**Background**

A consumer appliance brand wants a slim robot vacuum cleaner for flats and small houses, made under contract and sold at the entry end of the market. Buyers have hard floors, short rugs and pets. They want the floor swept daily, under beds too, and no set-up.

**Goals**

- Clean unattended for 90 minutes at 25 W, and recharge within 8 hours.
- Give 1,000 Pa of suction and hold at least 0.4 litres of dust.
- Travel at 0.25 m/s or more.
- Sweep dust lying 15 mm outside its widest side.
- Turn away from furniture, sensing a push of 10 N anywhere on the front half, and stop at stairs.
- Let the owner empty the dust and clean the brushes without tools, and change the battery with a screwdriver.

**Constraints**

- Pass under furniture with 90 mm of free height and through a gap of 370 mm.
- Weigh no more than 3.3 kg.
- Cross rug edges and door strips 4 mm high.
- Charge on the brand's existing dock: 19 V, 0.6 A, two sprung contacts 77 mm apart, 58 mm behind the robot's foremost point, working 7 to 11 mm above the floor. The dock sends infrared beams. The same supply also has a 5.5 × 2.1 mm plug.
- Indoor use, 5 to 40 °C, with hair and fine dust. IEC 60335-2-2 for the cleaner and IEC 62133 for the battery.
- 300,000 a year, at no more than 70 US dollars each ex works.
- The maker moulds plastics and assembles small appliances. Its largest press closes with 450 tonnes, and assembly is by hand with electric screwdrivers.

---

**1. What the brief comes down to**

- Energy: 25 W × 1.5 h = 37.5 Wh.
- Weight: I budget 2.9 kg, or 28.4 N. I put about 7 N on a front caster, which leaves 10.7 N on each drive wheel. The split is an estimate.
- Worst static case: the whole 28.4 N on one wheel or on the caster, when the robot is tipped or set down badly.
- Price: 70 dollars decides how the robot finds its way and which motors it uses.

**2. A round body that feels its way**

- A flat-fronted body of the same width and length would have corners 253 mm from the turning point. The round nose sweeps 192 mm, so it turns out of tighter places. The axle lies 21 mm behind the centre, so the robot does not turn quite within its own outline.
- A laser turret would map the room, but about 20 mm on top of 78 mm makes 98 mm, over the 90 mm allowed. It also costs too much. I use a bumper, infrared pairs and drop sensors.

**3. The height budget**

- The sole is 10 mm up and 2.5 mm thick. On it stand the 37 mm pack, its bay roof and the main board at 55 mm. The top plate starts at 70 mm and the bumper's lip ends at 78 mm.
- The wheel gets what is left: a 66 mm tyre, 1.8 mm of air and a 1.8 mm housing wall fit just under the top plate.

**4. Four lithium-ion cells**

- Four 18650 cells of 3.2 Ah give 14.4 V × 3.2 Ah = 46.1 Wh. They charge at 16.8 V, which a step-down charger can make from 19 V. Five cells would need 21 V.
- Twelve nickel-metal hydride cells of about 55 g weigh 660 g against 200 g. The robot would reach 3.36 kg and miss its limit.
- Chassis, top shell and battery door enclose the pack and the main board, so they are flame-retardant PC-ABS.

**5. Wheels on sprung gear arms**

- A brushed 12 V motor lies on each arm's pivot. Four acetal stages of 12 to 34 teeth give (34/12)⁴ = 64.4. At 85 rpm the 66 mm tyre runs at 0.29 m/s.
- Two stages of 8:1 would need 96-tooth wheels, 58 mm across at module 0.6. Four stages keep the wheels near 20 mm, and their centres, 4 × 13.8 mm, make up the 55.2 mm arm.
- Pull: 2 × 0.1 N m / 0.033 m = 6 N running, and 27 N at the current limit of 0.45 N m per wheel. Grip limits it to about 0.6 × 21 = 13 N. Lifting the 26 mm caster roller over a 4 mm edge takes about 7.3 N.
- Last gear mesh at the limit: 0.45 N m / 10.2 mm = 44 N. Over a 4.3 mm face, with a form factor of 0.3, that is 57 MPa. Acetal yields near 65 MPa at 23 °C but 55 MPa at 40 °C, so a jammed wheel can strip teeth. The limit must come down: 0.3 N m gives 38 MPa and still spins the tyre. Running stress is 13 MPa.
- Axle, at its 4 mm seat where it leaves the hub, with the whole robot on one wheel: (28.4 × 3.2 + 17 × 33) N mm / 6.3 mm³ = 104 MPa, sideways scrub included. The cold-worked steel stands about three times that. Running, at 10.7 N, it is 39 MPa; tripled at the sharp shoulder, still under a fatigue limit near 180 MPa.
- A long spring pushes each wheel down with about 6 N. The robot's weight exceeds that, so the arms rest on their upper stops and the roller keeps its height. When the robot is lifted, the arms drop 27.6 mm and work the lift switches.

**6. Getting dust to the bin**

- The roller's bristles reach 1 mm below floor level. A motor in line with it would need 170 + 38 = 208 mm, and the wheel wells are 198 mm apart. The motor therefore sits above the trough's front edge and drives through a belt, 12 to 48 teeth.
- The belt carries 0.13 N m / 11.5 mm = 11.3 N with the roller stalled. About five teeth engage on the small pulley.
- Side brushes turn inward at 130 rpm through three stages, (42/12)³ = 42.9. Their tufts reach about 18 mm past the widest side.
- Air goes from trough to bin, then through mesh, foam and pleated filter to a bought brushless blower, and out at the left rear. The four vent slots are larger in area than the 11.8 × 13.8 mm duct.

**7. Touching furniture and stopping at stairs**

- The bumper covers the front half. It moves 4 mm back and 3 mm to each side. Two levers carry its motion to light gates on the main board, which saves switches and wires in the moving part.
- Each front leaf spring is 0.4 × 7 mm and free over 39 mm, so 0.36 N/mm. With an estimated 1.4 N of preload each, full travel takes 2 × (1.4 + 0.36 × 4) = 5.7 N, plus roughly 1 N from the stiffer flank springs. A sideways push needs about 5 N to open a gate, also an estimate.
- At full speed the robot carries 0.12 J and the front springs absorb 0.017 J. The bumper would hit its stop, so six infrared pairs slow the robot first.
- The front drop sensor looks 42 mm ahead of the caster's contact point. That leaves 0.14 s to stop.

**8. Power and leads**

- All drives stalled draw 4.1 A. A 5 A fuse, a 6 A rocker and 10 A battery plugs suit that.
- Neighbouring sockets on the main board have unlike plugs, so a lead cannot go into the socket beside its own.
- The leads of bumper and start button have slack, to be plugged in before the covers close. The wheel leads loop to follow the arms.

**9. Making it**

- Moulded ABS, PC-ABS and PC: covers, cases, ducts and bin. Most walls are 1.5 to 2 mm, and tall ones have 0.6° of draft. At an assumed 45 s a shot, one chassis mould runs 3,750 hours a year, so one is enough.
- Press size: a full disc of 163 mm radius would need 835 cm² × 0.4 t/cm² = 334 t, and chassis and top shell each cover less.
- Moulded acetal: gears, levers, caster and gear lids, which slide or carry teeth. One lid serves both arms.
- Stamped: stainless leaf springs and brass charging pads.
- Cold-headed steel: axles, brush shafts and caster stem. On axles and brush shafts the knurled seats are smaller than the journals, so they pass the bushes without scoring them.
- Die-cut: foam seals, felts and roller blades. The guard's lip is extruded TPE.
- Bought: motors, blower, pack, bearings, belt, filter, connectors, glass and screws.

**10. Assembly and service**

1. Build wheel arms, side gearboxes, belt drive, ducts, roller and bin on the bench.
2. Fit charging pads, drop sensors, gearboxes and wheel arms into the chassis.
3. Hook on the wheel springs in the open, then screw down the wheel housings.
4. Add belt drive, blower, ducts, levers, leaf springs and side panels.
5. Screw down the main board and plug in the leads.
6. Slide in the bin and close the top shell with eight screws from below.
7. Plug in the bumper, slide it on and screw on its strip.
8. Turn over for battery, roller, guard, side brushes and caster.

Motor screws have a dry locking patch, because liquid thread lock cracks ABS. The owner unlatches the guard and pulls off the side brushes and caster by hand. The battery door has two screws.

**11. Check against the brief**

- 90 mm height: met, 78 mm.
- 370 mm gap: met, 334 mm long over the rubbing band and 330 mm wide. The soft side bristles span about 366 mm.
- 3.3 kg: not shown. 2.9 kg is a budget, and the parts' weights have yet to be added up.
- 90 minutes at 25 W: met, 14.4 × 3.2 / 25 = 1.84 h, so the pack can lose 18% of its capacity before it falls short. Cells of 2.6 Ah and the same size cost less, but 37.4 / 25 = 1.50 h would leave nothing for ageing.
- Recharge in 8 hours: to be tested. 3.2 Ah / 0.5 A = 6.4 h, plus the taper.
- 1,000 Pa: met at the blower by its rating. It will be lower at the floor, and is to be tested there. If the brand, which has to be asked, wants it there, the blower must be stronger.
- 0.4 litres: to be tested. There are about 0.5 litres of room, but loose dust above the mouth's lower edge can fall back when the blower stops. If it does, the mouth needs a flap.
- 0.25 m/s: met, 0.29 m/s.
- 15 mm beyond the side: met, about 18 mm.
- 4 mm edges: to be tested. Wheels and caster apart, the lowest hard part is the chassis's bulge under the large pulley, 4.4 mm above the floor, which leaves 0.4 mm over the edge. Tolerances and tyre squash must be set against that; they may call for a smaller pulley. Climbing takes a grip of 0.54 at the drive wheels, close to the assumed 0.6, so the tyres may have to be softer. Grip is weakest when the body hangs on something and only the springs load the wheels.
- 10 N push: to be tested round the whole arc. The estimates for a push straight back or sideways are below 10 N, but a push at the bumper's ends may turn it instead of moving a lever. If so, each end needs a switch of its own.
- Stairs: to be tested on dark floors. Missed in reverse, since all three drop sensors lie ahead of the drive wheels' axle: the robot can back off a stair and fall on someone. Before release it must get a drop sensor behind each drive wheel as well, and stopping in reverse must be tested. The model lacks these two rear drop sensors. Their place between wheel well and bin, on the left under the exhaust duct, has to be worked out, and so have their leads and sockets, since both side edges of the main board are full.
- Dock and plug: met in size. The pads are on 77 mm centres, 58 mm behind the foremost point and 8.6 mm up, and there is a 5.5 × 2.1 mm jack. The bumper has cells for four receivers of the dock's beams; homing is to be tested.
- Emptying, cleaning and battery access: met. A button frees the bin, and its lid pulls open; 10 gives the rest.
- Standards, and use at 5 to 40 °C among hair and dust: to be tested.
- 300,000 a year on a 450-tonne press: met in press size by the figures in 9. Press hours are worked out only for the chassis. The other mouldings' hours and the assembly time have to follow.
- 70 dollars: not costed; a priced parts list is needed before release. Brushed motors, moulded gears, the shared arm lid and the absence of a turret serve it.

design.py (build123d, millimetres) builds the pieces and their assembly, and ends with product, the parts list, where each made piece names the folder of its shop programs. Its other words: bodies: what moves as one, the first standing still; joins: how the copies of a body hold; joints: a tree, each at 0 in the pose drawn; stops: copies that meet at the end of a range; couples: gears, screws, belts and cables; followers: pushed along until they touch; rolls: how it runs on the floor; springs: their two ends; cables: drawn only; order: each copy with the way it comes from, and how far; show: about six seconds of the product at work; along: threaded on before the wire is fixed; limbs: a latch, tab or flap that bends as part of its piece; yearly: how many are made in a year; spec: the ratings, loads, sizes and flows of such a product; drives: what moves each axis. Part 1 of 4:

FILE: design.py
"""Slim round robot vacuum cleaner. x points to its right, y forward, z up."""

import math
from functools import cache

from build123d import *


# Mouldings
WALL = 2  # chassis and top shell
PLATE = 2.5  # sole and top plate
THIN = 1.8  # cases, covers and bin
DRAFT = 1
LEAN = 0.6  # draft of tall walls and posts
CORNER, ROOT = 1, 0.5  # inside radii: between walls, and at ribs, bosses and thin walls
SHUT_OFF = 3  # lean of hidden notches, where the halves of a mould shut on each other
GRIP, PIN_GRIP, WIDE_GRIP = 0.04, 0.03, 0.09  # interference in plastic: shafts, 2 mm pins, seats over 12
LAND = 2.8  # the length of a seat that has no draft
PILOT = {2.2: 1.8, 2.6: 2.1, 3: 2.4}  # cored holes for tapping screws
CLEAR = {2: 2.3, 2.2: 2.5, 2.5: 2.8, 2.6: 2.9, 3: 3.4}
BOSS_D = 5.6

# Body
R_BODY = 163
SOLE = 10
FLOOR = SOLE + PLATE
SKIRT = 18  # the sole's chamfer ends here
SEAM = 22  # chassis to top shell, bumper to strip
SPLIT = 46  # chassis to top shell behind the bumper
CREASE = 66.5
DECK = 70  # underside of the top plate
RIM_TOP = 76.5
R_SOLE, R_SOLE_FRONT = 146, 142
R_FRONT = 153.5  # wall behind the bumper
SHELL_END = -16  # the fixed outer wall begins behind this
R_GLASS, GLASS_T, TAPE_T = 143, 3, 0.5
GLASS_SEAT = DECK + PLATE
CASE_POSTS = [(-61, 102), (61, 102), (-70, 27), (66, 14), (-149, -24), (149, -24), (-122, -93), (122, -93)]
POST_TOP = 56
SHELL_GATE_X = 158.3  # under the end of its right wall
LABEL_AT, LABEL_SIZE, LABEL_T = (0, 16), (104, 47), 0.2

# Start button
BUTTON_Y = 95
BEZEL, BUTTON = 26, 19.6
KEY_BOARD_Z = 62.6
KEY_SCREWS = [(-17, BUTTON_Y), (17, BUTTON_Y)]
KEY_BOARD = 44, 24
KEY_TRAVEL, KEY_PLAY = 0.25, 0.35  # the play under the top plate keeps the switch from being held down

# Side panels
PANEL_ANGLE = 59.25  # to each side of the rear
PANEL_W, PANEL_H = 50, 30.5
VENT_FIRST, VENT_PITCH, VENTS, VENT_W, VENT_H, VENT_Y = -14, 5, 4, 2.8, 21, 15.5
ROCKER_X, JACK_X, PANEL_SEAT = -4, 13, 3.4  # right panel

# Bumper
R_BUMPER, R_BUMPER_IN = 165, 162.7
BUMPER_Y = 4  # its centre lies this far forward
BUMPER_END = -10
BUMPER_TOP = 78
BUMPER_TRAVEL, BUMPER_FLOAT = 4, 3  # backward, and to each side
WINDOW_Z, WINDOW_ARC, OPENING_ARC = (38, 61), 82, 66  # arcs to each side of the front
BAND_TOP, BAND_ARC, BAND_T = 34, 81, 2
STRIP_Z = 18.5
STRIP_SCREWS, STRIP_SCREW_R, STRIP_BOSS_TOP = (4.5, 37, 75, 105, 143, 175.5), 160.3, 29.5
STOP_LUG, STOP_TIP = (-6, -2), 158  # this lug stands in a notch of the strip and ends the travel and the float
SHELF_Z, EYE_BOARD_R, EYE_BOARD_ARC, EYE_PEG_ARC = 56.8, (156, 162), 62, 60.5
PAIR_ANGLES, RECEIVER_ANGLES = (10, 30, 50), (1.7, 56.5)  # infrared pairs and receivers, to each side of the front
PAIR_CELL, RECEIVER_CELL, SHROUD_H, SHROUD_WALL = 2.5, 3.4, 4.8, 1.2  # each part's cell in degrees
EYE_SLOT = 1.8  # the left peg places board and shroud; the right one has this much room along the line between them
EYE_SOCKET = 11.75, 3.2, 4.7  # Molex PicoBlade, 8 ways
LEAF_R, LEAF_Z, LEAF_W = 154.4, 34, 7
FRONT_LEAF, FLANK_LEAF = (8, 0.4, 43, 4, 5), (60, 0.6, 37, 2.2, 0)  # degrees from the front, thickness, reach, set, and what the T end adds to the width
LEAF_RIBS, LEAF_ROOT, LEAF_TIP = (-3.5, 2.5, 8.5), 11, 5.1
LEAF_KICK, LEAF_BEND = 21, 2.5
FINGER, FINGER_Z = 1.2, LEAF_Z + LEAF_W / 2 + 3.1  # half the width of a finger of the top shell, and its tip
LEVER_AT, LEVER_Z, LEVER_T = (58, 131), 34.5, 3
LEVER_TIP_ANGLE, LEVER_TIP_R, LEVER_WIRE = 59, 2.5, 0.3
FLAG_AT, LEVER_PEG, LEVER_ANCHOR, LEVER_REST, PEG_D = (34, 110), (47.5, 122), (40, 96), (40.2, 110.3), 2.6

# Drop sensors: direction and distance from the centre
DROP_SENSORS = [(14, 153.3), (90, 149.7), (166, 153.3)]
DROP_SIZE, DROP_LUG, DROP_FLOOR, DROP_H, DROP_EYE_X = (26.6, 8), 15.4, 17, 7, 7.5
DROP_BARRIER, PRISM_W, PRISM_ANGLE = 4.6, 3.6, 35  # each prism turns its beam 22 degrees inward, so that the two meet on the floor

# Wheel modules
WHEEL_D, TYRE_W, RIM_D, TREAD_BLOCKS, TYRE_KEYS = 66, 17, 57, 22, 11
AXLE_Z = WHEEL_D / 2
PIVOT_Y = 34
ARM_X = 120.5  # the gear case's inner face
ARM_R, ARM_H, ARM_DROP = 14.4, 15.2, 30
WHEEL_MODULE, PINION_TEETH, WHEEL_TEETH, SHIFT, BACKLASH = 0.6, 12, 34, 0.3, 0.12
WHEEL_STEP = WHEEL_MODULE * (PINION_TEETH + WHEEL_TEETH) / 2
ARM_LENGTH = 4 * WHEEL_STEP
AXLE_Y = PIVOT_Y - ARM_LENGTH
GEAR_FACE, PINION_FACE, GEAR_WEB = 2.5, 4.6, 1.8
PIN_SLOT = 0.5  # the pin next to the output places a gear case's lid; the others bear on the sides of slots
GEAR_Z = [2.3 + 2.8 * k for k in range(4)]
WHEEL_PIN_L, SIDE_PIN_L, PIN_ROOM = 16, 12, 0.6  # ISO 2338; the lids leave room over the longest pin
PIN_SEATS = 0, 0, 1.2  # the pin next to the axle carries the most: it stands higher, and reaches further into the lid
ARM_SCREWS = [(-k * WHEEL_STEP, y) for k in (1.5, 3.5) for y in (-11.8, 11.8)]
SHAFT_D, JOURNAL_D, PIN_D, BUSH_D, BUSH_L = 4, 5, 2, 8, 4  # knurled seats are a step smaller than the journals, and pass the bushes freely
AXLE_ENDS, AXLE_BUSHES, AXLE_COLLAR, HUB_END = (-15, 18.4), (-6, 1.2), (5.4, 7), -6.2
TYRE_Z = -18.5
JOURNAL_R, STUB_R = 13.7, 4
HORN_R, HORN_T, SPRING_PIN_D = 24, 2.5, 5
WELL_X, WELL_Y = (99.2, 141.6), (-57.8, 52)
HOUSING_SCREWS, HOUSING_WEBS = [(95, 13), (145.5, 6), (131, -53.5)], [(4.5, 0), (-4.5, 0), (0, 4.5)]
HOUSING_ROOF, TUNNEL_ROOF = 52, 63
SPRING_X, SPRING_HOOK, SPRING_D, SPRING_WIRE = 129.5, (-42, 55), 7.5, 0.9
SPRING_POST, HORN_END = 52.6, 14.5  # each carries a flanged screw that keeps the spring's hook on
LIFT_AT, LIFT_PEGS = (108.5, 26.6), 6.5
MOTOR_370 = 24.4, 30.8, 8.5  # can diameter, length, screws from the axis
ENCODER_D, ENCODER_BORE, ENCODER_GAP, MOTOR_TABS = 23, 7, 1.3, 8.5
MAGNET, MAGNET_Z = (5, 14, 2.5), -MOTOR_370[1] - 7  # bore, diameter, thickness

# Caster
CASTER_Y, CASTER_R, CASTER_TRAIL = 114, 22.5, 6
BALL_R, BALL_W, CASTER_PIN = 13, 20, (3, 26)
CASTER_ROOF, CASTER_WELL, CASTER_BOSS = 27.6, 34.5, 46
CASTER_RING, BRUSH_RING = (3, 0.7, 3.2, 1), (5, 1, 5.3, 1.35)  # O-rings that hold caster and side brushes on, and seal nothing: bore, cord, groove diameter and width

# Side brushes
BRUSH_AT, BRUSH_R, TUFTS, TUFT_ANGLE = (108, 74), 76, 3, 105
TUFT_ROOT, TUFT_D, TUFT_DIP = (10.5, 10.4), 2.8, 13  # free, the tufts would reach 5 below the floor
HUB_Z, HUB_RIM, HUB_R, LUG_R = 6, 9, 15, 17
DISH_R, DISH_Z, PAD_R, PAD_Z, PAD_ROOF = 39, 12, 21, 10.5, 15
SIDE_MODULE, SIDE_TEETH, SIDE_ANGLE = 0.5, 42, 130  # gearbox
SIDE_STEP = SIDE_MODULE * (PINION_TEETH + SIDE_TEETH) / 2
SIDE_Z, SIDE_H, SIDE_R = 17, 11.8, 13.3
SIDE_FACE, SIDE_PINION_FACE, SIDE_GEAR_Z = 2, 3.8, (2, 4.3)
SIDE_SCREWS = [(-8.3, -14.4), (-8.3, 14.4), (60, 0)]
SIDE_SQUARE, SIDE_SHAFT, BRUSH_RING_Z = 5, (6.6, 10, 12.8, 14.4, 30.4), 11.3  # square from and to, collar from and to, top
SIDE_BUSH_Z = -2.4
GATE_WELL = 5, 3, 0.6  # from the cluster's axis, diameter, depth: the gate's stub stays below the face that the next wheel passes
MOTOR_500 = 32, 19, 11
SIDE_TABS = 11, 1, 2  # from the axis, height, length: the motor's solder tabs are bent flat, clear of the pins under the main board

# Roller and its drive
ROLLER_Y, ROLLER_Z, CORE_R, ROLLER_TURN = -42, 19.5, 9.5, 50
ROLLER_R, BLADE_R = ROLLER_Z + 1, ROLLER_Z + 0.3  # bristles and blades bend this far on a hard floor
CORE_X, CORE_BORE, PEG_X, PEG = (-70, 74.5), (14, 11.4), (79.5, 85), 5
BLADE_X, BLADE_L, BLADE_T, BLADE_SKEW, BLADE_FOOT = (-34, 36), 67, 1.5, 6, 9.5
ROLLER_TUFTS, ROLLER_TUFT_PITCH, ROLLER_TUFT_D, ROLLER_TUFT_TWIST = 16, 8.4, 2.4, 10
TUFT_RIB_R, TUFT_DEPTH = 12.4, 4  # the tufts are anchored in blind holes in two ribs
FELT_T, FELT_SQUEEZE, DRIVE_FELT_D = 3, 0.3, 18.6
TROUGH_X, TROUGH_R = (-80.5, 80), ROLLER_R + 0.8
GUARD_X, GUARD_Y, GUARD_Z = (-90.5, 80), (-77.6, -12), (8, 14)
GUARD_LATCH_X, GUARD_SILL, LATCH_T, RAMP_Y = 44, 16, 2, -60.3
LIP_X, LIP_SCREWS, LIP_T, LIP_GAP, LIP_CLAMP_T = (-72, 74), [(x, -66.8) for x in (-57, -19, 19, 57)], 1.2, 1.05, 1.6
CAP_X, CAP_W = (-85, -75), 16
BELT_PITCH, BELT_W, BELT_TEETH, SMALL_PULLEY, LARGE_PULLEY = 1.5, 4, 84, 12, 48
BELT_SPAN, BELT_ANGLE, BELT_SET = 39.56, 40, 0.4  # the motor slides this far each way to set the belt
BELT_X, BELT_H, BELT_Z = 82.3, 12.4, 7  # the case's inner face, its depth, the belt's middle
BELT_BOSS, SHUTTER_T, NOTCH_W = 2, 3.5, 23.2  # the bearing's boss and a shutter fill the notch in the trough's end
BELT_GATE = 0, 17
BELT_SCREWS = [(10, 16.5), (19, -16.5), (22, 0)]  # along and across the span
BELT_FOOT, BELT_EAR = (88, -8, 21), (88, -60, 24)
DRIVE_FELT_X = BELT_X - BELT_BOSS + FELT_SQUEEZE - FELT_T  # each felt rubs on the fixed face in front of its bearing
PLUG_FLANGE = CORE_X[0] - CAP_X[1] + FELT_SQUEEZE - FELT_T
MOTOR_385 = 27.7, 37.8, 8

# Blower and ducts
BLOWER_AT, BLOWER_Z, OUTLET_OFFSET, DUCT_W, DUCT_WALL = (-26, 8), (34, 51), 27, 15, 1.6
BLOWER_EARS = [(-31, -22), (34, -20), (31, 26)]
GROMMET_Z, GROMMET_H, SHOULDER = 32, 5.5, (4, 4.9)
OUTLET_END, SLEEVE_RUN, EXHAUST_START = 38, (33, 51), 46  # along the outlet
EXHAUST_SCREW = -78, -42
INTAKE_Z, INTAKE_MOUTH, INTAKE_W = (53, 66.4), -55.7, 49.5  # the mouth keeps its seal squeezed when the bin lies back on its catch
INTAKE_SCREWS = [(-56, -44.5), (56, -44.5)]
SEAL_T = 3  # all air seals are soft polyurethane foam, 4 kPa at 30 % squeeze
VENT_ANGLE, EXHAUST_END = 270 - PANEL_ANGLE + math.degrees((VENT_FIRST + (VENTS - 1) * VENT_PITCH / 2) / R_BODY), 156.7

# Bin
BIN_PLAN = [(70, -57.5), (104, -88), (130, -138)]
BIN_FRONT = BIN_PLAN[0][1]
BIN_SEAM, BIN_TOP = 46.5, 66.1
BIN_KEEL, BIN_WING, BIN_TOE = 101, 19.9, (-80, 22)  # the underside
BIN_GAP, SEAL_GAP = 0.5, 2.1
WING_RAMP = (-95, -84), 20  # the wings' fronts lead the bin up on to its rails
STRIP_T, RIM_GAP = 1.5, 1.1  # foam strip between bin and lid, and the gap that it fills
FLUTE_R, FLUTE_DEPTH = 8.6, 1.6
MOUTH_W, MOUTH_Y = 128, (-73, -62.5)
HINGE_Y, HINGE_R, HINGE_X = -54.5, 2.8, (54, 58, 64, 68)
FILTER_Y, FILTER_SIZE, FILTER_Z, FOAM_T = -92, (110, 50), (53.1, 61.5), 3
FLAP_Z, FLAP_HINGE, FLAP_ARM, FLAP_TAIL = 64.5, (-123.5, 63), (24, 36), (10, 1.7)
FLAP_LEDGE, CATCH_X, CATCH_Z = 62, (51.5, 56.5), (52.8, 55)  # seat of the flap's seal; catches that keep it shut
FRAME_Z, FRAME_TOP, FRAME_SCREW_ANGLE, FRAME_SCREW_R = 46.8, 57, 24.5, 155.3
CLIP_ANGLE, CLIP_Z, CLIP_ROOT = 20, (33, 36), FRAME_Z - 1.5  # clips that keep the bin shut
BARB_W, BARB_BACK = 6.8, [(-2.45, CLIP_Z[1] + 0.55), (-1.25, CLIP_Z[1] - 0.65)]
FRAME_FRONT_SCREW, BIN_OUT = (103, -104), 230
BIN_RIBS = BIN_TOP + 0.3
RELEASE_W, RELEASE_Z, RELEASE_Y, RELEASE_TRAVEL = 30.6, (43.5, 61), -142, 3.5
POCKET_W, POCKET_FLOOR, CAP_SCREW, RELEASE_SPRING_Y, RELEASE_WIRE = 33, 34.5, (16, -135.7), -149, 0.45
GRIP_RIBS, GRIP_PITCH = 7, 3

# Battery, pads and boards
BATTERY, BATTERY_Y, BAY_SOCKET = (71, 37, 37), 65, (52, 70, 37)
BAY_X, BAY_Y, BAY_ROOF = 55, (45.9, 84.1), 50.1
DOOR_X, DOOR_Y, DOOR_TAB_X = 58, (43, 97), 30
DOOR_SCREWS = [(-46, 91), (46, 91)]
CHARGE_AT, CHARGE_SIZE, CHARGE_T, CHARGE_Z, CHARGE_TAB = (38.5, 113), (22, 18), 0.4, 9, 6
BOARD_Z, BOARD_T, SMALL_BOARD_T = 55, 1.6, 1
BOARD_X, BOARD_Y, BOARD_R, BOARD_POST_HOLE = 89, (31, 139), 147, 11
BOARD_SCREWS = [(-48, 53), (48, 53), (0, 132)]
GATE_ANGLE = 41  # the light gates lie along the levers' flag arms
SOCKETS = {  # side entry: kind, place of the mouth, the way that it faces
    "right wheel": ("Six-way", (BOARD_X, 41), 0), "right lift": ("Three-way", (BOARD_X, 56), 0), "right drop": ("Four-way", (BOARD_X, 67), 0), "right brush": ("Two-way", (BOARD_X, 77), 0),
    "battery": ("Pack", (BOARD_X, 91.2), 0), "switch": ("Power", (BOARD_X, 106.4), 0),
    "left wheel": ("Six-way", (-BOARD_X, 41), 180), "left lift": ("Three-way", (-BOARD_X, 54), 180), "left drop": ("Four-way", (-BOARD_X, 67), 180), "left brush": ("Two-way", (-BOARD_X, 77), 180),
    "button": ("Five-way", (-BOARD_X, 87), 180), "bumper": ("Eight-way", (-BOARD_X, 105), 180),
    "blower": ("Four-way", (14, BOARD_Y[0]), 270), "roller": ("Two-way", (34, BOARD_Y[0]), 270), "front drop": ("Four-way", (-16, BOARD_Y[1] - 3), 90), "pads": ("Two-way", (20, BOARD_Y[1] - 3), 90),
}
JST = {  # series and pins; neighbours with unlike pins have unlike plugs
    "Two-way": ("PH", 2), "Three-way": ("PH", 3), "Four-way": ("PH", 4), "Five-way": ("PH", 5), "Six-way": ("PH", 6), "Eight-way": ("PH", 8), "Pack": ("VH", 3), "Power": ("VH", 4),
}
SERIES = {"PH": (2, 7.6, 4.8, 6.25, 2), "VH": (3.96, 15.4, 8.5, 13.4, 10)}  # pitch, depth, height, pins behind the mouth, amperes
PLUG_OUT = 2.5
EYE_LEAD, DROP_LEAD_X, ENCODER_LEAD_R, KEY_LEAD = (159.6, 50), 10.4, 9.7, (-13, -9)  # where the leads end

SIDES = -1, 1
CUT, KEEP = Mode.SUBTRACT, Mode.INTERSECT
ARC = "arc"  # marks the middle point of an arc in an outline
UP = Align.CENTER, Align.CENTER, Align.MIN


# Features that many pieces share

def level(z):
    return Plane.XY.offset(z)


def polar(r, angle, about=(0, 0)):
    return about[0] + r * math.cos(math.radians(angle)), about[1] + r * math.sin(math.radians(angle))


def leaning(height, angle=SHUT_OFF):
    """How far a shut-off leans over this height."""
    return height * math.tan(math.radians(angle))


def paired(*points):
    """Each point on the left and on the right."""
    return [(s * x, y) for x, y in points for s in SIDES]


def moved(place, point):
    return tuple((place * Pos(*point)).position)


def outline(points):
    """A flat face through the points; (x, y, ARC) is the middle of an arc, and (x, y, radius) a rounded corner."""
    edges, ring = [], [*points, points[0]]
    for k, (a, b) in enumerate(zip(ring, ring[1:])):
        if ARC in b:
            edges.append(Edge.make_three_point_arc(a[:2], b[:2], ring[k + 2][:2]))
        elif ARC not in a:
            edges.append(Edge.make_line(a[:2], b[:2]))
    face = Face(Wire(edges))
    for x, y, r in [point for point in points if ARC not in point and any(point[2:])]:
        face = face.fillet_2d(r, [face.vertices().sort_by_distance((x, y))[0]])
    return face if face.normal_at().Z > 0 else -face


def edges_at(shape, z):
    return [edge for edge in shape.edges() if all(abs((edge @ t).Z - z) < 0.001 for t in (0, 0.5, 1))]


def sharp_edges(solid, least=50):
    """Where its faces turn by more than this angle."""
    sides = {}
    for face in solid.faces():
        for edge in face.edges():
            sides.setdefault(edge, []).append(face.normal_at(edge @ 0.5))
    return [edge for edge, normals in sides.items() if normals[0].get_angle(normals[-1]) > least]


def blended(solid, ease=None, foot=None):
    """ease: (z, radius) rounds the solid's edges at that height. foot: (z, radius) runs a fillet round it where it meets a floor or roof there."""
    if ease:
        solid = solid.fillet(ease[1], edges_at(solid, ease[0]))
    if foot:
        (z, r), middle = foot, solid.bounding_box().center()
        floor = Solid.make_cylinder(300, 80, Plane((middle.X, middle.Y, z), z_dir=(0, 0, z - middle.Z)))
        both = solid.fuse(floor).solid()
        solid = solid.fuse(both.fillet(r, [edge for edge in edges_at(both, z) if edge.length < 1000]).cut(floor))
    return solid


def pull(amount, draft=DRAFT, mode=Mode.ADD, sketch=None, **blends):
    """Extrudes the sketch along z; its sides lean in by the draft, or out if that is negative."""
    solids = []
    for prism in extrude(sketch, amount, dir=(0, 0, 1), mode=Mode.PRIVATE).solids():
        box = prism.bounding_box()
        base = Plane((0, 0, box.min.Z if amount > 0 else box.max.Z), z_dir=(0, 0, amount))
        solids.append(prism.draft([f for f in prism.faces() if abs(f.normal_at().Z) < 0.5], base, draft) if draft else prism)
    add([blended(solid, **blends) for solid in solids], mode=mode)


def pad(xs, ys, z0, z1, r=0, draft=DRAFT, mode=Mode.ADD, **blends):
    """A drafted block that has these sizes at z0."""
    with BuildSketch(level(z0)) as plan:
        with Locations((sum(xs) / 2, sum(ys) / 2)):
            Rectangle(abs(xs[1] - xs[0]), abs(ys[1] - ys[0]))
        if r:
            fillet(plan.vertices(), r)
    pull(z1 - z0, draft, mode, plan.sketch, **blends)


def pins(points, d, z0, z1, draft=0, mode=Mode.ADD, **blends):
    """Round bosses or holes that have this diameter at z0."""
    h, planes = abs(z1 - z0), [Plane((x, y, z0), x_dir=(0.6, 0.8, 0), z_dir=(0, 0, z1 - z0)) for x, y in points]
    add([blended(Solid.make_cone(d / 2, d / 2 - h * math.tan(math.radians(draft)), h, p) if draft else Solid.make_cylinder(d / 2, h, p), **blends) for p in planes], mode=mode)


def slots(points, d, play, z):
    """Oblongs of this width, whose ends lie so far apart along x."""
    with BuildSketch(level(z), mode=Mode.PRIVATE) as plan:
        with Locations(*points):
            SlotCenterToCenter(play, d)
    return plan.sketch


def pilots(points, screw, z0, z1):
    """Cored holes for tapping screws that enter at z0, with a lead-in; deep ones taper."""
    pins(points, PILOT[screw], z0, z1, LEAN if abs(z1 - z0) > 8 else 0, CUT)
    pins(points, PILOT[screw] + 0.6, z0, z0 + math.copysign(0.4, z1 - z0), 45, CUT)


def seat(points, d, z0, z1):
    """Seats for pressed parts: straight from z0 over the land, then opening toward z1 as a lead-in."""
    pins(points, d, z0, z1, 0, CUT)
    pins(points, d, z0 + math.copysign(LAND, z1 - z0), z1, -2 * DRAFT, CUT)


def turned(points, arc=360, middle=90, mode=Mode.ADD):
    """Revolves an outline of (radius, z) about z, over an arc that is centred on the direction middle."""
    add(revolve(Plane.XZ.rotated((0, 0, middle - arc / 2)) * outline(points), Axis.Z, arc, mode=Mode.PRIVATE), mode=mode)


def across(points, xs, mode=Mode.ADD):
    """Extrudes an outline of (y, z) along x."""
    add(extrude(Plane.YZ.offset(xs[0]) * outline(points), xs[1] - xs[0], dir=(1, 0, 0), mode=Mode.PRIVATE), mode=mode)


def rod(d, xs, y, z, mode=Mode.ADD):
    """A cylinder along x."""
    add(Solid.make_cylinder(d / 2, abs(xs[1] - xs[0]), Plane.YZ.offset(min(xs))).moved(Pos(0, y, z)), mode=mode)


def hull(a, ra, b, rb):
    """The outline round two circles."""
    way = math.degrees(math.atan2(b[1] - a[1], b[0] - a[0]))
    turn = math.degrees(math.acos((ra - rb) / math.dist(a, b)))
    return outline([polar(ra, way + turn, a), (*polar(ra, way + 180, a), ARC), polar(ra, way - turn, a), polar(rb, way - turn, b), (*polar(rb, way, b), ARC), polar(rb, way + turn, b)])


def teeth(module, count, shift, phase=0):
    """Involute gear of 20 degrees; a tooth points along x, or a gap with phase 0.5."""
    pitch, angle = module * count / 2, math.radians(20)
    base, tip, root = pitch * math.cos(angle), pitch + module * (1 + shift), pitch - module * (1.25 - shift)

    def half(r):
        roll = math.acos(base / max(r, base))
        return math.degrees((module * (math.pi / 2 + 2 * shift * math.tan(angle)) - BACKLASH / 2) / (2 * pitch) + math.tan(angle) - angle - math.tan(roll) + roll)

    points = []
    for k in range(count):
        at, flank = (k + phase) * 360 / count, (root, (root + tip) / 2, tip)
        for side, radii in ((-1, flank), (1, flank[::-1])):
            a, b, c = (polar(r, at + side * half(r)) for r in radii)
            points += [a, (*b, ARC), c]
    return outline(points)


def mirrored(part, plane):
    with BuildPart() as other:
        mirror(part, plane)
    return other.part


def radial(angle, r, z=0):
    """A place on the rim: its y points outward and its x along the rim."""
    return Rot(0, 0, angle - 90) * Pos(0, r, z)


def side_place(s):
    """The side brush's gearbox: its x points from the brush to the motor."""
    return Pos(s * BRUSH_AT[0], BRUSH_AT[1], SIDE_Z) * Rot(0, 0, 90 + s * (SIDE_ANGLE - 90))


def outlet(run):
    """A point on the middle line of the blower's outlet."""
    return polar(run, 225, polar(OUTLET_OFFSET, 135, BLOWER_AT))


# Chassis

def dishes(grow):
    """The shallow dish in the sole round each side brush."""
    with BuildPart() as hollows:
        with Locations(*paired(BRUSH_AT)):
            turned([(0, SOLE - 1), (DISH_R + 2.5 + grow / 3, SOLE - 1), (DISH_R + 2.5 + grow / 3, SOLE - 0.9 + grow), (DISH_R - 4.5, SOLE + 1.3 + grow, ARC), (DISH_R - 12, DISH_Z + grow), (0, DISH_Z + grow)])
    return hollows.part


def tub(inset):
    """Sole, chamfer and walls, or with an inset the room inside them."""
    top, floor, r = 72 if inset else 0, inset * PLATE / WALL, CORNER * inset / WALL
    with BuildPart() as front:
        turned([(0, SOLE + floor), (R_SOLE_FRONT - inset / 2, SOLE + floor, r), (148 - 0.9 * inset, SKIRT + inset / 2), (148.3 - inset, SEAM + inset, 0 if inset else CORNER - 0.2), (R_FRONT - 1.15 * inset, SEAM + inset, r),
                (R_FRONT - 0.3 - 0.85 * inset, SPLIT), *([(R_FRONT - 0.85 * inset, top), (0, top)] if inset else [(0, SPLIT)])])
        add(dishes(floor), mode=CUT)
        if inset:
            pad((-200, 200), (SHELL_END - 6, 200), 0, top, draft=0, mode=KEEP)
        else:
            across([(SHELL_END - 1, 0), (SHELL_END - 1, SEAM), (SHELL_END + 0.3, SEAM), (SHELL_END + 0.8, SPLIT + 1), (200, SPLIT + 1), (200, 0)], (-200, 200), KEEP)
    with BuildPart() as body:
        turned([(0, SOLE + floor), (R_SOLE - inset / 4, SOLE + floor), (R_BODY - 0.2 - inset, SKIRT + 0.65 * inset, r), (R_BODY - inset, SEAM), *([(R_BODY + 1 - inset, top), (0, top)] if inset else [(0, SEAM)])])
        pad((-200, 200), (-200, SHELL_END - inset - 0.4), 0, 72, draft=-DRAFT, mode=KEEP)
        add(front.part)
    return body.part


@cache
def chassis_skin():
    with BuildPart() as skin:
        add(tub(0))
        pins(paired(BRUSH_AT), 2 * PAD_R + 0.2, PAD_Z, SEAM, -DRAFT)
        with Locations(*[radial(*s) for s in DROP_SENSORS]):  # lugs for the drop sensors
            pad((-15.1, 15.1), (-5.8, 5.8), SEAM, DROP_LUG, r=2.5)
        with Locations(*paired(CHARGE_AT)):  # platforms of the charging pads
            pad((-14.5, 14.5), (-12, 12), SOLE + 0.5, CHARGE_Z, r=2, draft=20)
            across([(11, CHARGE_Z), (19.5, SOLE + 0.1), (11, SOLE + 0.1)], (-12.4, 12.4))  # ramp for the dock's contact
        for s in SIDES:  # stop lugs of the bumper
            pad((s * 147, s * STOP_TIP), STOP_LUG, SEAM, STRIP_Z)
        across([(ROLLER_Y - 14.6, 15.6), (ROLLER_Y, ROLLER_Z - 15.1, ARC), (ROLLER_Y + 14.6, 15.6)], (TROUGH_X[1] + 0.1, WELL_X[0] + 1.2))  # bulge under the large pulley
    return skin.part


def trough(grow):
    """The roller's half-round trough with its sloping back."""
    slope = BIN_TOE[1] - BIN_TOE[0] - (SEAL_GAP + THIN - grow) * math.sqrt(2)  # z - y along the back
    r, back = TROUGH_R + grow, GUARD_Y[0] - grow
    with BuildPart() as room:
        across([(ROLLER_Y + r + 0.25, 5), (ROLLER_Y + r, ROLLER_Z), (*polar(r, 45, (ROLLER_Y, ROLLER_Z)), ARC), (ROLLER_Y, ROLLER_Z + r), (ROLLER_Z + r - slope, ROLLER_Z + r), (back + 0.15, back + 0.15 + slope), (back - 0.1, 5)], (-100, 100))
        pad((TROUGH_X[0] - grow, TROUGH_X[1] + grow), (-100, 0), 5, 50, draft=LEAN, mode=KEEP)
        pad((GUARD_X[0] - grow, TROUGH_X[0] + 5), (ROLLER_Y - CAP_W / 2 - 0.3 - grow, ROLLER_Y + CAP_W / 2 + 0.3 + grow), GUARD_Z[1] - 1, ROLLER_Z + CAP_W / 2 + grow, draft=LEAN)  # seat of the end cap
        pad((GUARD_X[0] - 0.2 - grow, GUARD_X[1] + grow), (back - 0.1, GUARD_Y[1] + 0.1 + grow), 5, GUARD_Z[1] + grow, draft=LEAN, foot=(FLOOR, CORNER) if grow else None)  # recess for the guard
    return room.part


@cache
def chassis_rooms():
    """All that opens from below."""
    with BuildPart() as rooms:
        add(trough(0))
        pad((-BAY_X, BAY_X), BAY_Y, SOLE - 1, BAY_ROOF, r=2, draft=LEAN, ease=(BAY_ROOF, CORNER))
        pins(BOARD_SCREWS[:2], BOSS_D, BAY_ROOF + 1, BAY_ROOF - 3, DRAFT, CUT)
        pad((-DOOR_X, DOOR_X), DOOR_Y, SOLE - 1, FLOOR, r=4)
        with Locations(*paired((DOOR_TAB_X, 0))):  # room for the door's tabs
            pad((-6.5, 6.5), (DOOR_Y[0] + 0.1, BAY_Y[0] + 1), SOLE, FLOOR + 3)
        pins([(0, CASTER_Y)], 2 * CASTER_R + 2.6, SOLE - 2, CASTER_WELL, LEAN, ease=(CASTER_WELL, CORNER))
        pins(paired(BRUSH_AT), 2 * (PAD_R - WALL), PAD_Z - 1, PAD_ROOF - WALL, DRAFT, ease=(PAD_ROOF - WALL, CORNER))
        pins(paired(BRUSH_AT), 15.2, PAD_ROOF, PAD_Z, DRAFT, CUT)  # a collar keeps hair from the shaft
        pins(CASE_POSTS, 6.2, POST_TOP - WALL, SOLE - 1, -LEAN)
        pins([BELT_FOOT[:2]], 5.6, BELT_FOOT[2] - WALL, SOLE - 1, -DRAFT)
    return rooms.part


def bin_plan(grow):
    with BuildSketch() as plan:
        right = [*BIN_PLAN, (BIN_PLAN[-1][0], -180)]
        add(outline(right + [(-x, y) for x, y in right[::-1]]))
        if grow:
            offset(amount=grow, kind=Kind.INTERSECTION)
    return plan.sketch


def bay_plan(grow):
    """The bin's outline with room for its hinges."""
    with BuildSketch() as plan:
        add(bin_plan(BIN_GAP + grow))
        with Locations((0, -60)):
            Rectangle(2 * (72 + grow), 2 * (9.3 + grow))
    return plan.sketch


def belt_notch():
    """The notch for the roller's bearing in the trough's end; it widens upward."""
    r, top = NOTCH_W / 2, 48
    w = r + leaning(top - ROLLER_Z)
    with BuildPart() as notch:
        across([(ROLLER_Y - r, ROLLER_Z), (ROLLER_Y, ROLLER_Z - r, ARC), (ROLLER_Y + r, ROLLER_Z), (ROLLER_Y + w, top), (ROLLER_Y - w, top)], (70, BELT_X + 1))
        pad((TROUGH_X[1], 90), (-70, -10), 5, top, draft=-SHUT_OFF, mode=KEEP)
    return notch.part


def socket_slot():
    """The battery's socket slides down this slot, an ear on each side of the wall."""
    w = jst_sizes("Pack")[0]
    with BuildPart() as slot:
        with Locations(BAY_SOCKET):
            pad((-1, 8), (-w - 0.1, w + 0.1), 0, 16, draft=-SHUT_OFF)
    return slot.part


@cache
def make_chassis():
    with BuildPart() as bay_wall:
        pull(-58, -LEAN, sketch=bay_plan(1.7).moved(Pos(Z=CREASE - 0.5)))
        pull(-59, LEAN, CUT, bay_plan(0.25).moved(Pos(Z=CREASE)))
        pins([(0, 0)], 2 * (R_BODY - 3.3), CREASE, 5, -LEAN, KEEP)
        pad((-55, 55), (-60, -40), BLOWER_Z[1], CREASE, draft=-DRAFT, mode=CUT)  # notch for the intake duct
    with BuildPart() as bay:  # the bin's way out, through sole and band
        pull(-62, LEAN, sketch=bin_plan(BIN_GAP + 0.2).moved(Pos(Z=CREASE)))
        across([(GUARD_Y[0] - THIN - 0.25, 0), (GUARD_Y[0] - THIN + 0.5, 70), (0, 70), (0, 0)], (-140, 140), CUT)
        with Locations(*paired((BIN_KEEL + BIN_GAP + 30, -130))):
            pad((-30, 30), (-60, 60), BIN_WING - 0.3, 0, draft=-LEAN, mode=CUT)
    with BuildPart() as wheel_well:
        pad((WELL_X[0] + THIN, WELL_X[1] - THIN), (WELL_Y[0] + THIN, WELL_Y[1] - THIN), AXLE_Z, FLOOR, r=1.5, draft=LEAN)
        pad((ARM_X + 1, 150), (-70, -47.2), AXLE_Z, FLOOR, draft=-LEAN, mode=CUT)
        pad((WELL_X[0] + THIN + 0.3, ARM_X + 0.5), (WELL_Y[0] + THIN + 0.3, 21), FLOOR + 1, 5, r=1.5)
        stop = PIVOT_Y - (AXLE_Z - FLOOR - ARM_R / math.cos(math.radians(ARM_DROP))) / math.tan(math.radians(ARM_DROP))  # the dropped arm meets this edge
        pad((ARM_X - 1, WELL_X[1] - THIN - 0.25), (-37, stop), FLOOR, 5, r=0.8)
        add(dishes(PLATE + 0.1), mode=CUT)
        rod(2 * JOURNAL_R + 0.4, (WELL_X[0] - 1, WELL_X[0] + 4), PIVOT_Y, AXLE_Z + 0.01)
        rod(2 * STUB_R + 0.4, (WELL_X[1] - 4, WELL_X[1] + 1), PIVOT_Y, AXLE_Z + 0.01)
    side_screws = [moved(side_place(s), p)[:2] for s in SIDES for p in SIDE_SCREWS]
    blower_posts = [(BLOWER_AT[0] + x, BLOWER_AT[1] + y) for x, y in BLOWER_EARS]
    spring_posts, socket_w = paired((SPRING_X, SPRING_HOOK[0])), jst_sizes("Pack")[0]
    roof, side_seat, on_sole = ROLLER_Z + TROUGH_R + THIN, SIDE_Z + SIDE_H - THIN, (FLOOR, CORNER)
    with BuildPart() as inside:  # walls and bosses that stand on the sole
        add([bay_wall.part, trough(THIN)])
        for wall, ys, z in ((bay_wall.part, (-53, -46), roof), (trough(THIN), (-22, -17), GUARD_Z[1] + THIN)):  # fillets along the trough
            with BuildPart(mode=Mode.PRIVATE) as root:
                add(wall)
                pad((-70, 70), ys, z, z + 3, draft=0, mode=KEEP)
            add(blended(root.part.solid(), foot=(z, CORNER)))
        for s in SIDES:
            pad((s * WELL_X[0], s * (ARM_X + 2.8)), WELL_Y, AXLE_Z, 8, r=2, draft=-LEAN, foot=on_sole)
            pad((s * (ARM_X - 2), s * WELL_X[1]), (-49, WELL_Y[1]), AXLE_Z, 8, r=2.5, draft=-LEAN, foot=on_sole)
            for (x, y), (dx, dy) in zip(HOUSING_SCREWS, HOUSING_WEBS):
                pad((s * (x + min(dx, 0) - 0.7), s * (x + max(dx, 0) + 0.7)), (y - 0.7, y + dy + 0.7), AXLE_Z - 1, 8, draft=-LEAN)
            pad((s * (BIN_KEEL - 1), s * (BIN_KEEL + 2.3)), (-130, -84), BIN_WING, 8, draft=-DRAFT)  # rail under the bin's wing
            for angle in (-7.3, 8.7):  # ribs behind the panels
                with Locations(radial(270 + s * (PANEL_ANGLE + angle), 0)):
                    pad((-0.8, 0.8), (152, 158.9), 32, 8, draft=-LEAN)
        pad((-BAY_X - 1.4, BAY_X + 1.4), (BAY_Y[0] - 1.4, BAY_Y[1] + 1.4), BAY_ROOF + WALL, 8, r=3, draft=-LEAN, foot=(FLOOR + WALL, CORNER))
        pad((-DOOR_X - WALL, DOOR_X + WALL), (DOOR_Y[0] - WALL, DOOR_Y[1] + WALL), FLOOR + WALL, SOLE + 1, r=6, draft=-DRAFT, foot=on_sole)
        pins([(0, CASTER_Y)], 2 * CASTER_R + 5.8, CASTER_WELL + WALL, 8, -LEAN, foot=(FLOOR, CORNER - 0.2))
        pins([(0, CASTER_Y)], 8.4, CASTER_BOSS, 30, -DRAFT, foot=(CASTER_WELL + WALL, CORNER))
        pins(paired(BRUSH_AT), 2 * PAD_R - 0.4, PAD_ROOF, 8, -DRAFT)
        pins(CASE_POSTS, 9, POST_TOP, 8, -LEAN, foot=on_sole)
        pins([BELT_FOOT[:2]], 8.6, BELT_FOOT[2], 8, -DRAFT)
        with Locations(*[radial(*s) for s in DROP_SENSORS]):
            pad((-15.3, 15.3), (-5.8, -2), 27, 8, draft=-DRAFT)
        for points, top in ((BOARD_SCREWS, BOARD_Z), (DOOR_SCREWS, 21), (paired(*HOUSING_SCREWS), AXLE_Z), ([point for point in side_screws if abs(point[0]) < BRUSH_AT[0]], side_seat), (blower_posts, GROMMET_Z), (paired(LEVER_AT), LEVER_Z),
                            (INTAKE_SCREWS, INTAKE_Z[0]), ([EXHAUST_SCREW], BLOWER_Z[1] - DUCT_WALL), ([BELT_EAR[:2]], BELT_EAR[2])):
            pins(points, BOSS_D + (top == LEVER_Z), top, 8, -LEAN)
        pins(paired(LEVER_AT), 4.4, LEVER_Z, LEVER_Z + LEVER_T + 0.3, LEAN)
        with Locations(*paired(LEVER_ANCHOR)):  # anchors of the lever springs
            pad((-1.5, 1.5), (-11.5, 1.6), LEVER_Z + LEVER_T, 8, draft=-LEAN)
            pins([(0, 0)], PEG_D, LEVER_Z + LEVER_T, LEVER_Z + 9, DRAFT)
        pins(paired(LEVER_REST), 3, LEVER_Z + LEVER_T, 8, -LEAN)  # a lever stays at this post when the bumper floats away from it
        for x in (-18, 0, 18):  # ribs between trough and battery bay
            pad((x - 0.6, x + 0.6), (GUARD_Y[1], BAY_Y[0]), 19, 8, draft=-DRAFT, foot=(FLOOR, ROOT))
        add(tub(WALL / 2), mode=KEEP)
    with BuildPart() as chassis:
        add(chassis_skin())
        add(tub(WALL), mode=CUT)
        pins(paired(BRUSH_AT), 2 * (PAD_R - WALL), PAD_ROOF, 30, -DRAFT, CUT)
        with Locations(*[radial(*s) for s in DROP_SENSORS]):
            pad((-15.1, 15.1), (-5, 5.8), SEAM, 27, r=2.5)
        add(inside.part)
        pins([point for point in side_screws if abs(point[0]) > BRUSH_AT[0]], BOSS_D, side_seat, PAD_ROOF - 1, -LEAN)
        for s in SIDES:
            pad((s * (R_FRONT - 1), s * (R_BUMPER_IN - BUMPER_FLOAT - 0.2)), (STOP_LUG[0] - 3, STOP_LUG[1] + 7), SEAM, SEAM + WALL)  # keeps the strip's end down
            for angle, t, *_ in (FRONT_LEAF, FLANK_LEAF):
                with Locations(radial(90 - s * angle, LEAF_R)):  # three staggered ribs hold each leaf spring
                    for k, x in enumerate(LEAF_RIBS):
                        pad((s * x - 1.2, s * x + 1.2), (-2.4, t + 2.4), SEAM, LEAF_Z - LEAF_W / 2, draft=LEAN)
                        pad((s * x - 1.1, s * x + 1.1), (t, t + 2.2) if k == 1 else (-2.3, 0), LEAF_Z - LEAF_W / 2, LEAF_Z + LEAF_W / 2, draft=LEAN)
        add([chassis_rooms(), bay.part, wheel_well.part, mirrored(wheel_well.part, Plane.YZ)], mode=CUT)
        with Locations(*spring_posts):  # each is braced to the back of its well
            pins([(0, 0)], 6.2, SPRING_POST, FLOOR - 1, -LEAN)
            pad((-0.8, 0.8), (-4.2, 4), SPRING_POST - 2, FLOOR - 1, draft=-LEAN)
            pad((-0.9, 0.9), (-6, 0), AXLE_Z - 1, FLOOR - 1, draft=-LEAN)
        with Locations(*[radial(*s) for s in DROP_SENSORS]):
            pad((-13.5, 13.5), (-4.2, 4.2), DROP_FLOOR, SPLIT + 1, r=1, draft=-LEAN, mode=CUT)
            pad((-13.9, 13.9), (-1.3, 1.3), DROP_FLOOR, SPLIT + 1, draft=-LEAN, mode=CUT)  # room for the stubs of the lenses' gates
            pad((-DROP_BARRIER / 2, DROP_BARRIER / 2), (-4.7, 4.7), DROP_FLOOR, DROP_FLOOR + DROP_H)  # black barrier from wall to wall and up to the board
            pins([(0, 0)], PILOT[2.2], DROP_FLOOR + DROP_H, DROP_LUG + 1.5, 0, CUT)
            for x in (-DROP_EYE_X, DROP_EYE_X):
                pad((x - 3.6, x + 3.6), (-2.3, 2.3), DROP_FLOOR, DROP_LUG - 3, r=1, mode=CUT)
        # pocket of the belt case, and the notch for its bearing
        extrude(Plane.YZ.offset(BELT_X - 0.3) * hull((ROLLER_Y, ROLLER_Z), 13.3, polar(8, BELT_ANGLE, (ROLLER_Y, ROLLER_Z)), 13.7), WELL_X[0] - BELT_X + 0.1, dir=(1, 0, 0), mode=CUT)
        add(belt_notch(), mode=CUT)
        # throat to the bin, with a comb along its upper edge
        with BuildSketch(level(20)):
            with Locations((0, -65.2)):
                Rectangle(MOUTH_W, 11.4)
            with Locations((0, -59.5)), GridLocations(6.4, 0, 19, 1):
                Rectangle(1.4, 5, mode=CUT)
        pull(24, 0, CUT)
        for s in SIDES:
            x = s * GUARD_LATCH_X
            pad((x - 7.5, x + 7.5), (GUARD_Y[0] - 3, GUARD_Y[0] + 1), GUARD_SILL, 23, draft=-DRAFT, mode=CUT)  # sills for the guard's latches
            pad((x - 7.5, x + 7.5), (GUARD_Y[1] - 1, GUARD_Y[1] + 3), FLOOR, 18, draft=-DRAFT, mode=CUT)  # and for its tabs
            pad((s * DOOR_TAB_X - 6, s * DOOR_TAB_X + 6), (DOOR_Y[0] - 4, DOOR_Y[0] + 0.3), FLOOR, FLOOR + 3, draft=0, mode=CUT)
            pad((s * 63, s * 80), (122, 145), LEVER_Z - 0.5, SPLIT + 1, draft=-DRAFT, mode=CUT)  # the bump lever's way through the wall
        add(socket_slot(), mode=CUT)
        pad((SHELL_GATE_X - 2.5, SHELL_GATE_X + 2.5), (SHELL_END - 4, SHELL_END), SEAM - 0.7, SEAM, draft=0, mode=CUT)  # room for the stub of the top shell's gate
        with Locations(BAY_SOCKET):  # window for its inner ears
            pad((-3.5, 2.4), (-socket_w - 2.4, socket_w + 2.4), 10, 16, draft=0, mode=CUT)
        with Locations(*paired(CHARGE_AT)):
            for x in (-CHARGE_SIZE[0] / 2 - 0.8, CHARGE_SIZE[0] / 2 + 0.8):
                pad((x - 0.65, x + 0.65), (-CHARGE_TAB / 2 - 0.2, CHARGE_TAB / 2 + 0.2), FLOOR + 1, 7, draft=0, mode=CUT)
        with Locations(LABEL_AT):
            pad((-LABEL_SIZE[0] / 2 - 0.5, LABEL_SIZE[0] / 2 + 0.5), (-LABEL_SIZE[1] / 2 - 0.5, LABEL_SIZE[1] / 2 + 0.5), SOLE, SOLE + LABEL_T, r=5.5, draft=0, mode=CUT)
        pins(CASE_POSTS, CLEAR[3], POST_TOP, POST_TOP - 3, 0, CUT)
        pins([BELT_FOOT[:2]], CLEAR[2.6], BELT_FOOT[2], BELT_FOOT[2] - 3, 0, CUT)
        pins([(0, CASTER_Y)], SHAFT_D + 0.2, CASTER_BOSS, CASTER_WELL - 1, 0, CUT)
        pins([(0, CASTER_Y)], SHAFT_D + 1.3, CASTER_WELL, CASTER_WELL + 1.2, 30, CUT)  # lead-ins for the stem's ring
        pins([(0, CASTER_Y)], SHAFT_D + 1, CASTER_BOSS, CASTER_BOSS - 0.8, 30, CUT)
        pins(paired(BRUSH_AT), 12.2, PAD_ROOF + 1, PAD_Z - 1, 0, CUT)
        pilots(DOOR_SCREWS, 2.6, FLOOR, 19.5)
        for points, top, foot in ((BOARD_SCREWS[:2], BOARD_Z, BAY_ROOF - 2), (BOARD_SCREWS[2:], BOARD_Z, 38), (paired(*HOUSING_SCREWS), AXLE_Z, 25), (side_screws, side_seat, 17), (blower_posts, GROMMET_Z, 18),
                                  (INTAKE_SCREWS, INTAKE_Z[0], 43.5), ([EXHAUST_SCREW], BLOWER_Z[1] - DUCT_WALL, roof), ([BELT_EAR[:2]], BELT_EAR[2], 15), (spring_posts, SPRING_POST, SPRING_POST - 8)):
            pilots(points, 2.6, top, foot)
        pilots(paired(LEVER_AT), 2.2, LEVER_Z + LEVER_T + 0.3, 22)
    return chassis.part


def make_battery_door():
    with BuildPart() as door:
        pad((-DOOR_X + 0.3, DOOR_X - 0.3), (DOOR_Y[0] + 0.3, DOOR_Y[1] - 0.3), FLOOR, SOLE, r=3.7)
        pins([(0, CASTER_Y)], 2 * CASTER_R + 2.8, FLOOR, SOLE, 0, CUT)
        for s in SIDES:
            across([(DOOR_Y[0] - 2, FLOOR), (DOOR_Y[0] + 3, FLOOR), (DOOR_Y[0] + 2.8, FLOOR + 1.6), (DOOR_Y[0] - 2, FLOOR + 1.3)], (s * DOOR_TAB_X - 5.5, s * DOOR_TAB_X + 5.5))
            pad((s * (BATTERY[0] / 2 + 0.3), s * (BATTERY[0] / 2 + 1.6)), (52, 78), FLOOR, FLOOR + 4)  # ribs that place the battery
        pins(DOOR_SCREWS, CLEAR[2.6], FLOOR, SOLE, 0, CUT)
        pins(DOOR_SCREWS, 5.6, SOLE, SOLE + 0.8, 0, CUT)
    return door.part


def make_label():
    with BuildPart() as label:
        with BuildSketch():
            RectangleRounded(*LABEL_SIZE, 5)
        extrude(amount=LABEL_T)
    return label.part


def charging_pad(folded):
    """The pad with its two tabs upright, or folded over the floor."""
    t, x, top = CHARGE_T, CHARGE_SIZE[0] / 2, CHARGE_T + FLOOR - CHARGE_Z
    with BuildPart() as contact:
        with BuildSketch():
            RectangleRounded(*CHARGE_SIZE, 2)
        extrude(amount=t)
        with BuildSketch(Plane.XZ):
            with BuildLine():
                rise = [(x + 0.8, top + t / 2), (x - 2.5, top + t / 2)] if folded else [(x + 0.8, top + t / 2 + 3.3 - (2 - math.pi / 2) * 1.5 * t)]
                FilletPolyline((x - 1, t / 2), (x + 0.8, t / 2), *rise, radius=1.5 * t)
            trace(line_width=t)
            mirror(about=Plane.YZ)
        extrude(amount=CHARGE_TAB / 2, both=True)
    return contact.part


def make_charging_pad():
    return charging_pad(True)


# Top shell

def panel_place(s):
    """A side panel: its z points outward and its y up from the seam."""
    return radial(270 + s * PANEL_ANGLE, R_BODY, SEAM) * Rot(90, 180, 0)


def panel_outline(grow):
    w, h = PANEL_W / 2 + grow, PANEL_H + grow
    with BuildSketch() as plan:
        Polygon((-w - 0.3, min(-grow, 0)), (w + 0.3, min(-grow, 0)), (w - 0.3, h), (-w + 0.3, h), align=None)
        fillet(plan.vertices().group_by(Axis.Y)[-1], 3 + grow)
    return plan.sketch


@cache
def shell_skin():
    recess = [(R_GLASS + 0.5, GLASS_SEAT), (0, GLASS_SEAT)]
    with BuildPart() as front:
        turned([(0, SPLIT), (R_FRONT - 0.3, SPLIT), (R_FRONT - 0.6, 72.5), (150.2, 75.5), (R_GLASS + 0.6, 75.5), *recess])
    with BuildPart() as skin:
        turned([(0, SEAM), (R_BODY, SEAM), (R_BODY - 0.5, CREASE), (R_BODY - 0.9, CREASE + 0.1), (158, 72.6, ARC), (149, RIM_TOP), (R_GLASS + 1.3, RIM_TOP), (R_GLASS + 0.6, 75.5), *recess])
        pad((-200, 200), (-200, SHELL_END), SEAM, 80, draft=LEAN, mode=KEEP)
        add(front.part)
    return skin.part

@cache
def shell_room():
    deck = [(R_GLASS + 2.2, DECK), (0, DECK)]
    with BuildPart() as front:
        turned([(0, 12), (R_FRONT + 0.1 + leaning(SPLIT - 12, 5), 12), (R_FRONT + 0.1, SPLIT), (R_FRONT - 2.1, SPLIT), (R_FRONT - 2.4, 71.6), (148.8, 73.7), (R_GLASS + 3, 73.7), *deck])
    with BuildPart() as room:
        turned([(0, 12), (R_BODY - WALL + 0.11, 12), (R_BODY - WALL - 0.5, CREASE - 0.6), (156.6, 71.1, ARC), (148.8, 74.5), (R_GLASS + 3.2, 74.5), *deck])
        pad((-200, 200), (-200, SHELL_END - WALL + 0.2), 12, 80, draft=LEAN, mode=KEEP)
        add(front.part)
    return room.part


def bay_notch():
    with BuildPart() as notch:
        pull(CREASE - SEAM + 1, LEAN, sketch=bin_plan(BIN_GAP + 0.25).moved(Pos(Z=SEAM - 1)))
    return notch.part


def panel_notch(s):
    return extrude(panel_place(s) * Pos(0, -0.01, 1) * panel_outline(0), -7, mode=Mode.PRIVATE)


def lead_notch():
    """The way of the bumper's lead."""
    with BuildPart() as notch:
        with Locations(radial(136, R_FRONT)):
            pad((-8.5, 8.5), (-5, 0.3), 58, SEAM, draft=-SHUT_OFF)
    return notch.part


def finger_places():
    """Over the leaf springs, between two of their ribs."""
    return [radial(90 - s * sizes[0], LEAF_R) * Pos(X=s * (LEAF_RIBS[1] + LEAF_RIBS[2]) / 2) for s in SIDES for sizes in (FRONT_LEAF, FLANK_LEAF)]


def make_top_shell():
    with BuildPart() as ribs:  # over the bin
        for x in (-70, -26, 26, 70):
            pad((x - 0.65, x + 0.65), (-170, BIN_FRONT - 3), 76, BIN_RIBS)
        for y in (BIN_FRONT - 3, -88, -116):
            pad((-min(-y + 13, 112), min(-y + 13, 112)), (y - 0.65, y + 0.65), 76, BIN_RIBS)
        pad((-16, 16), (RELEASE_Y - 2, RELEASE_Y + 0.05), 73, BIN_RIBS, draft=LEAN)  # the release button catches behind this bar
        for x in (-4.5, 4.5):  # skids keep the catch down on its way in and out
            pad((x - 0.65, x + 0.65), (-170, RELEASE_Y - 1), 76, BIN_RIBS)
        pins(CASE_POSTS, 6.2, POST_TOP, 76, -LEAN)
        turned([(0, 50), (R_BODY - 1.3, 50), (R_BODY - 1.6, CREASE), (157.2, 71.9, ARC), (149, 75.2), (R_GLASS + 1.6, 75), (R_GLASS + 1.5, DECK + 1), (0, DECK + 1)], mode=KEEP)
    with BuildPart() as shell:
        add(shell_skin())
        add(shell_room(), mode=CUT)
        add([bay_notch(), *[panel_notch(s) for s in SIDES]], mode=CUT)
        add(ribs.part)
        pins(KEY_SCREWS, 4.6, KEY_BOARD_Z + BOARD_T, DECK + 1, -DRAFT)
        pilots(CASE_POSTS, 3, POST_TOP, DECK)
        pilots(KEY_SCREWS, 2.2, KEY_BOARD_Z + BOARD_T, DECK)
        with Locations((0, BUTTON_Y)):
            pad((-BUTTON / 2 - 1.5, BUTTON / 2 + 1.5), (-BUTTON / 2 - 1.5, BUTTON / 2 + 1.5), DECK - 1, DECK + 3, r=5, draft=0, mode=CUT)
        with Locations(*finger_places()):  # fingers that keep the leaf springs down
            across([(-0.8, FINGER_Z), (FINGER, FINGER_Z), (1, SPLIT + 2), (-2.2, SPLIT + 5), (-2.2, SPLIT), (-0.95, SPLIT)], (-FINGER, FINGER))
        add(lead_notch(), mode=CUT)
    return shell.part


def top_plan(grow):
    with BuildSketch() as plan:
        Circle(R_GLASS + grow)
        with Locations((0, BUTTON_Y)):
            RectangleRounded(BEZEL + 1 - 2 * grow, BEZEL + 1 - 2 * grow, 6.5 - grow, mode=CUT)
    return plan.sketch


def make_glass():
    with BuildPart() as glass:
        extrude(top_plan(0), GLASS_T)
        chamfer(glass.faces().sort_by(Axis.Z)[-1].edges(), 0.4)
    return glass.part


def make_glass_tape():
    with BuildPart() as tape:
        extrude(top_plan(-3), TAPE_T)
    return tape.part


def make_bezel():
    with BuildPart() as bezel:
        pad((-BEZEL / 2, BEZEL / 2), (-BEZEL / 2, BEZEL / 2), 0, 4.7, r=6)
        fillet(bezel.faces().sort_by(Axis.Z)[-1].edges(), 1.2)
        pad((-BUTTON / 2 - 1.4, BUTTON / 2 + 1.4), (-BUTTON / 2 - 1.4, BUTTON / 2 + 1.4), 0, -PLATE, r=4.9)
        pad((-BUTTON / 2 - 0.3, BUTTON / 2 + 0.3), (-BUTTON / 2 - 0.3, BUTTON / 2 + 0.3), -PLATE, 5, r=3.9, draft=LEAN, mode=CUT)
    return bezel.part


def make_start_button():
    roof = 5.3 + KEY_PLAY
    with BuildPart() as button:  # z = 0 is the top of its flange
        pad((-BUTTON / 2, BUTTON / 2), (-BUTTON / 2, BUTTON / 2), 0, 6.9 + KEY_PLAY, r=3.6, draft=LEAN)
        fillet(button.faces().sort_by(Axis.Z)[-1].edges(), 0.8)
        pad((-BUTTON / 2 - 2, BUTTON / 2 + 2), (-BUTTON / 2 - 2, BUTTON / 2 + 2), 0, -1.2, r=5)
        fillet(button.faces().filter_by(Axis.Z).sort_by(Axis.Z)[1].inner_wires()[0].edges(), ROOT)
        pad((-BUTTON / 2 + 1.5, BUTTON / 2 - 1.5), (-BUTTON / 2 + 1.5, BUTTON / 2 - 1.5), -1.2, roof, r=2.1, mode=CUT, ease=(roof, CORNER))
        pins([(0, 0)], 2.4, KEY_BOARD_Z + BOARD_T + 4.3 - DECK + KEY_PLAY, 6, -DRAFT, foot=(roof, ROOT))
    return button.part


def panel_ring(outer, inner):
    """The outer wall between two depths, in a panel's frame."""
    with BuildPart() as ring:
        with BuildSketch(Plane.YZ):
            Polygon((-4, 0.045 - outer), (40, -0.45 - outer), (40, -0.45 - inner), (-4, 0.045 - inner), align=None)
        revolve(axis=Axis((0, 0, -R_BODY), (0, 1, 0)), revolution_arc=15)
        mirror(about=Plane.YZ)
    return ring.part


@cache
def panel_blank():
    with BuildPart() as face:
        extrude(panel_outline(-0.2).moved(Pos(Z=1)), -9)
        add(panel_ring(0, 3), mode=KEEP)
    with BuildPart() as panel:  # the flange is trapped behind shell and chassis
        extrude(panel_outline(2).moved(Pos(Z=1)), -9)
        add(panel_ring(2.25, 3.6), mode=KEEP)
        add(face.part)
    return panel.part


def vent_slots():
    with BuildPart() as slots:
        with BuildSketch(level(1)):
            with Locations(*[(VENT_FIRST + k * VENT_PITCH, VENT_Y) for k in range(VENTS)]):
                RectangleRounded(VENT_W + 0.1, VENT_H, 0.8)
        pull(-7)
    return slots.part


def make_exhaust_panel():
    with BuildPart() as panel:
        add(panel_blank())
        add(vent_slots(), mode=CUT)
    return panel.part


def make_switch_panel():
    with BuildPart() as panel:
        add(panel_blank())
        pad((ROCKER_X - 10.8, JACK_X + 8.8), (VENT_Y - 9.3, VENT_Y + 9.3), -2.4, -PANEL_SEAT - 1.6, r=3.5)  # a well keeps the rocker inside the outline
        pad((ROCKER_X - 9, JACK_X + 7), (VENT_Y - 7.5, VENT_Y + 7.5), -PANEL_SEAT, 2, r=2, draft=-10, mode=CUT)
        pad((ROCKER_X - 6.75, ROCKER_X + 6.75), (VENT_Y - 4.25, VENT_Y + 4.25), 0, -7, draft=0, mode=CUT)  # rocker cut-out 13.5 x 8.5
        pins([(JACK_X, VENT_Y)], 8.2, 0, -7, 0, CUT)  # M8 barrel jack
    return panel.part


# Bumper; its origin is its own centre

def bumper_room():
    """Round in front; behind the centre it runs straight. Its lip floats over the shell's rim and the edge of the glass."""
    lip = BUMPER_TOP - 2.2
    half = [(R_BUMPER_IN + 0.11, 12), (R_BUMPER_IN - 0.5, 66.3), (158.9, 72.1, ARC), (153.4, lip), (146.5, lip), (145, lip + 0.7)]
    with BuildPart() as room:
        turned([(0, 12), *half, (0, lip + 0.7)], 180)
        extrude(Plane.XZ * outline([*half, *[(-x, *rest) for x, *rest in half[::-1]]]), R_BUMPER, dir=(0, -1, 0))
    return room.part


def strip_screws():
    return [polar(STRIP_SCREW_R, angle) for angle in STRIP_SCREWS]
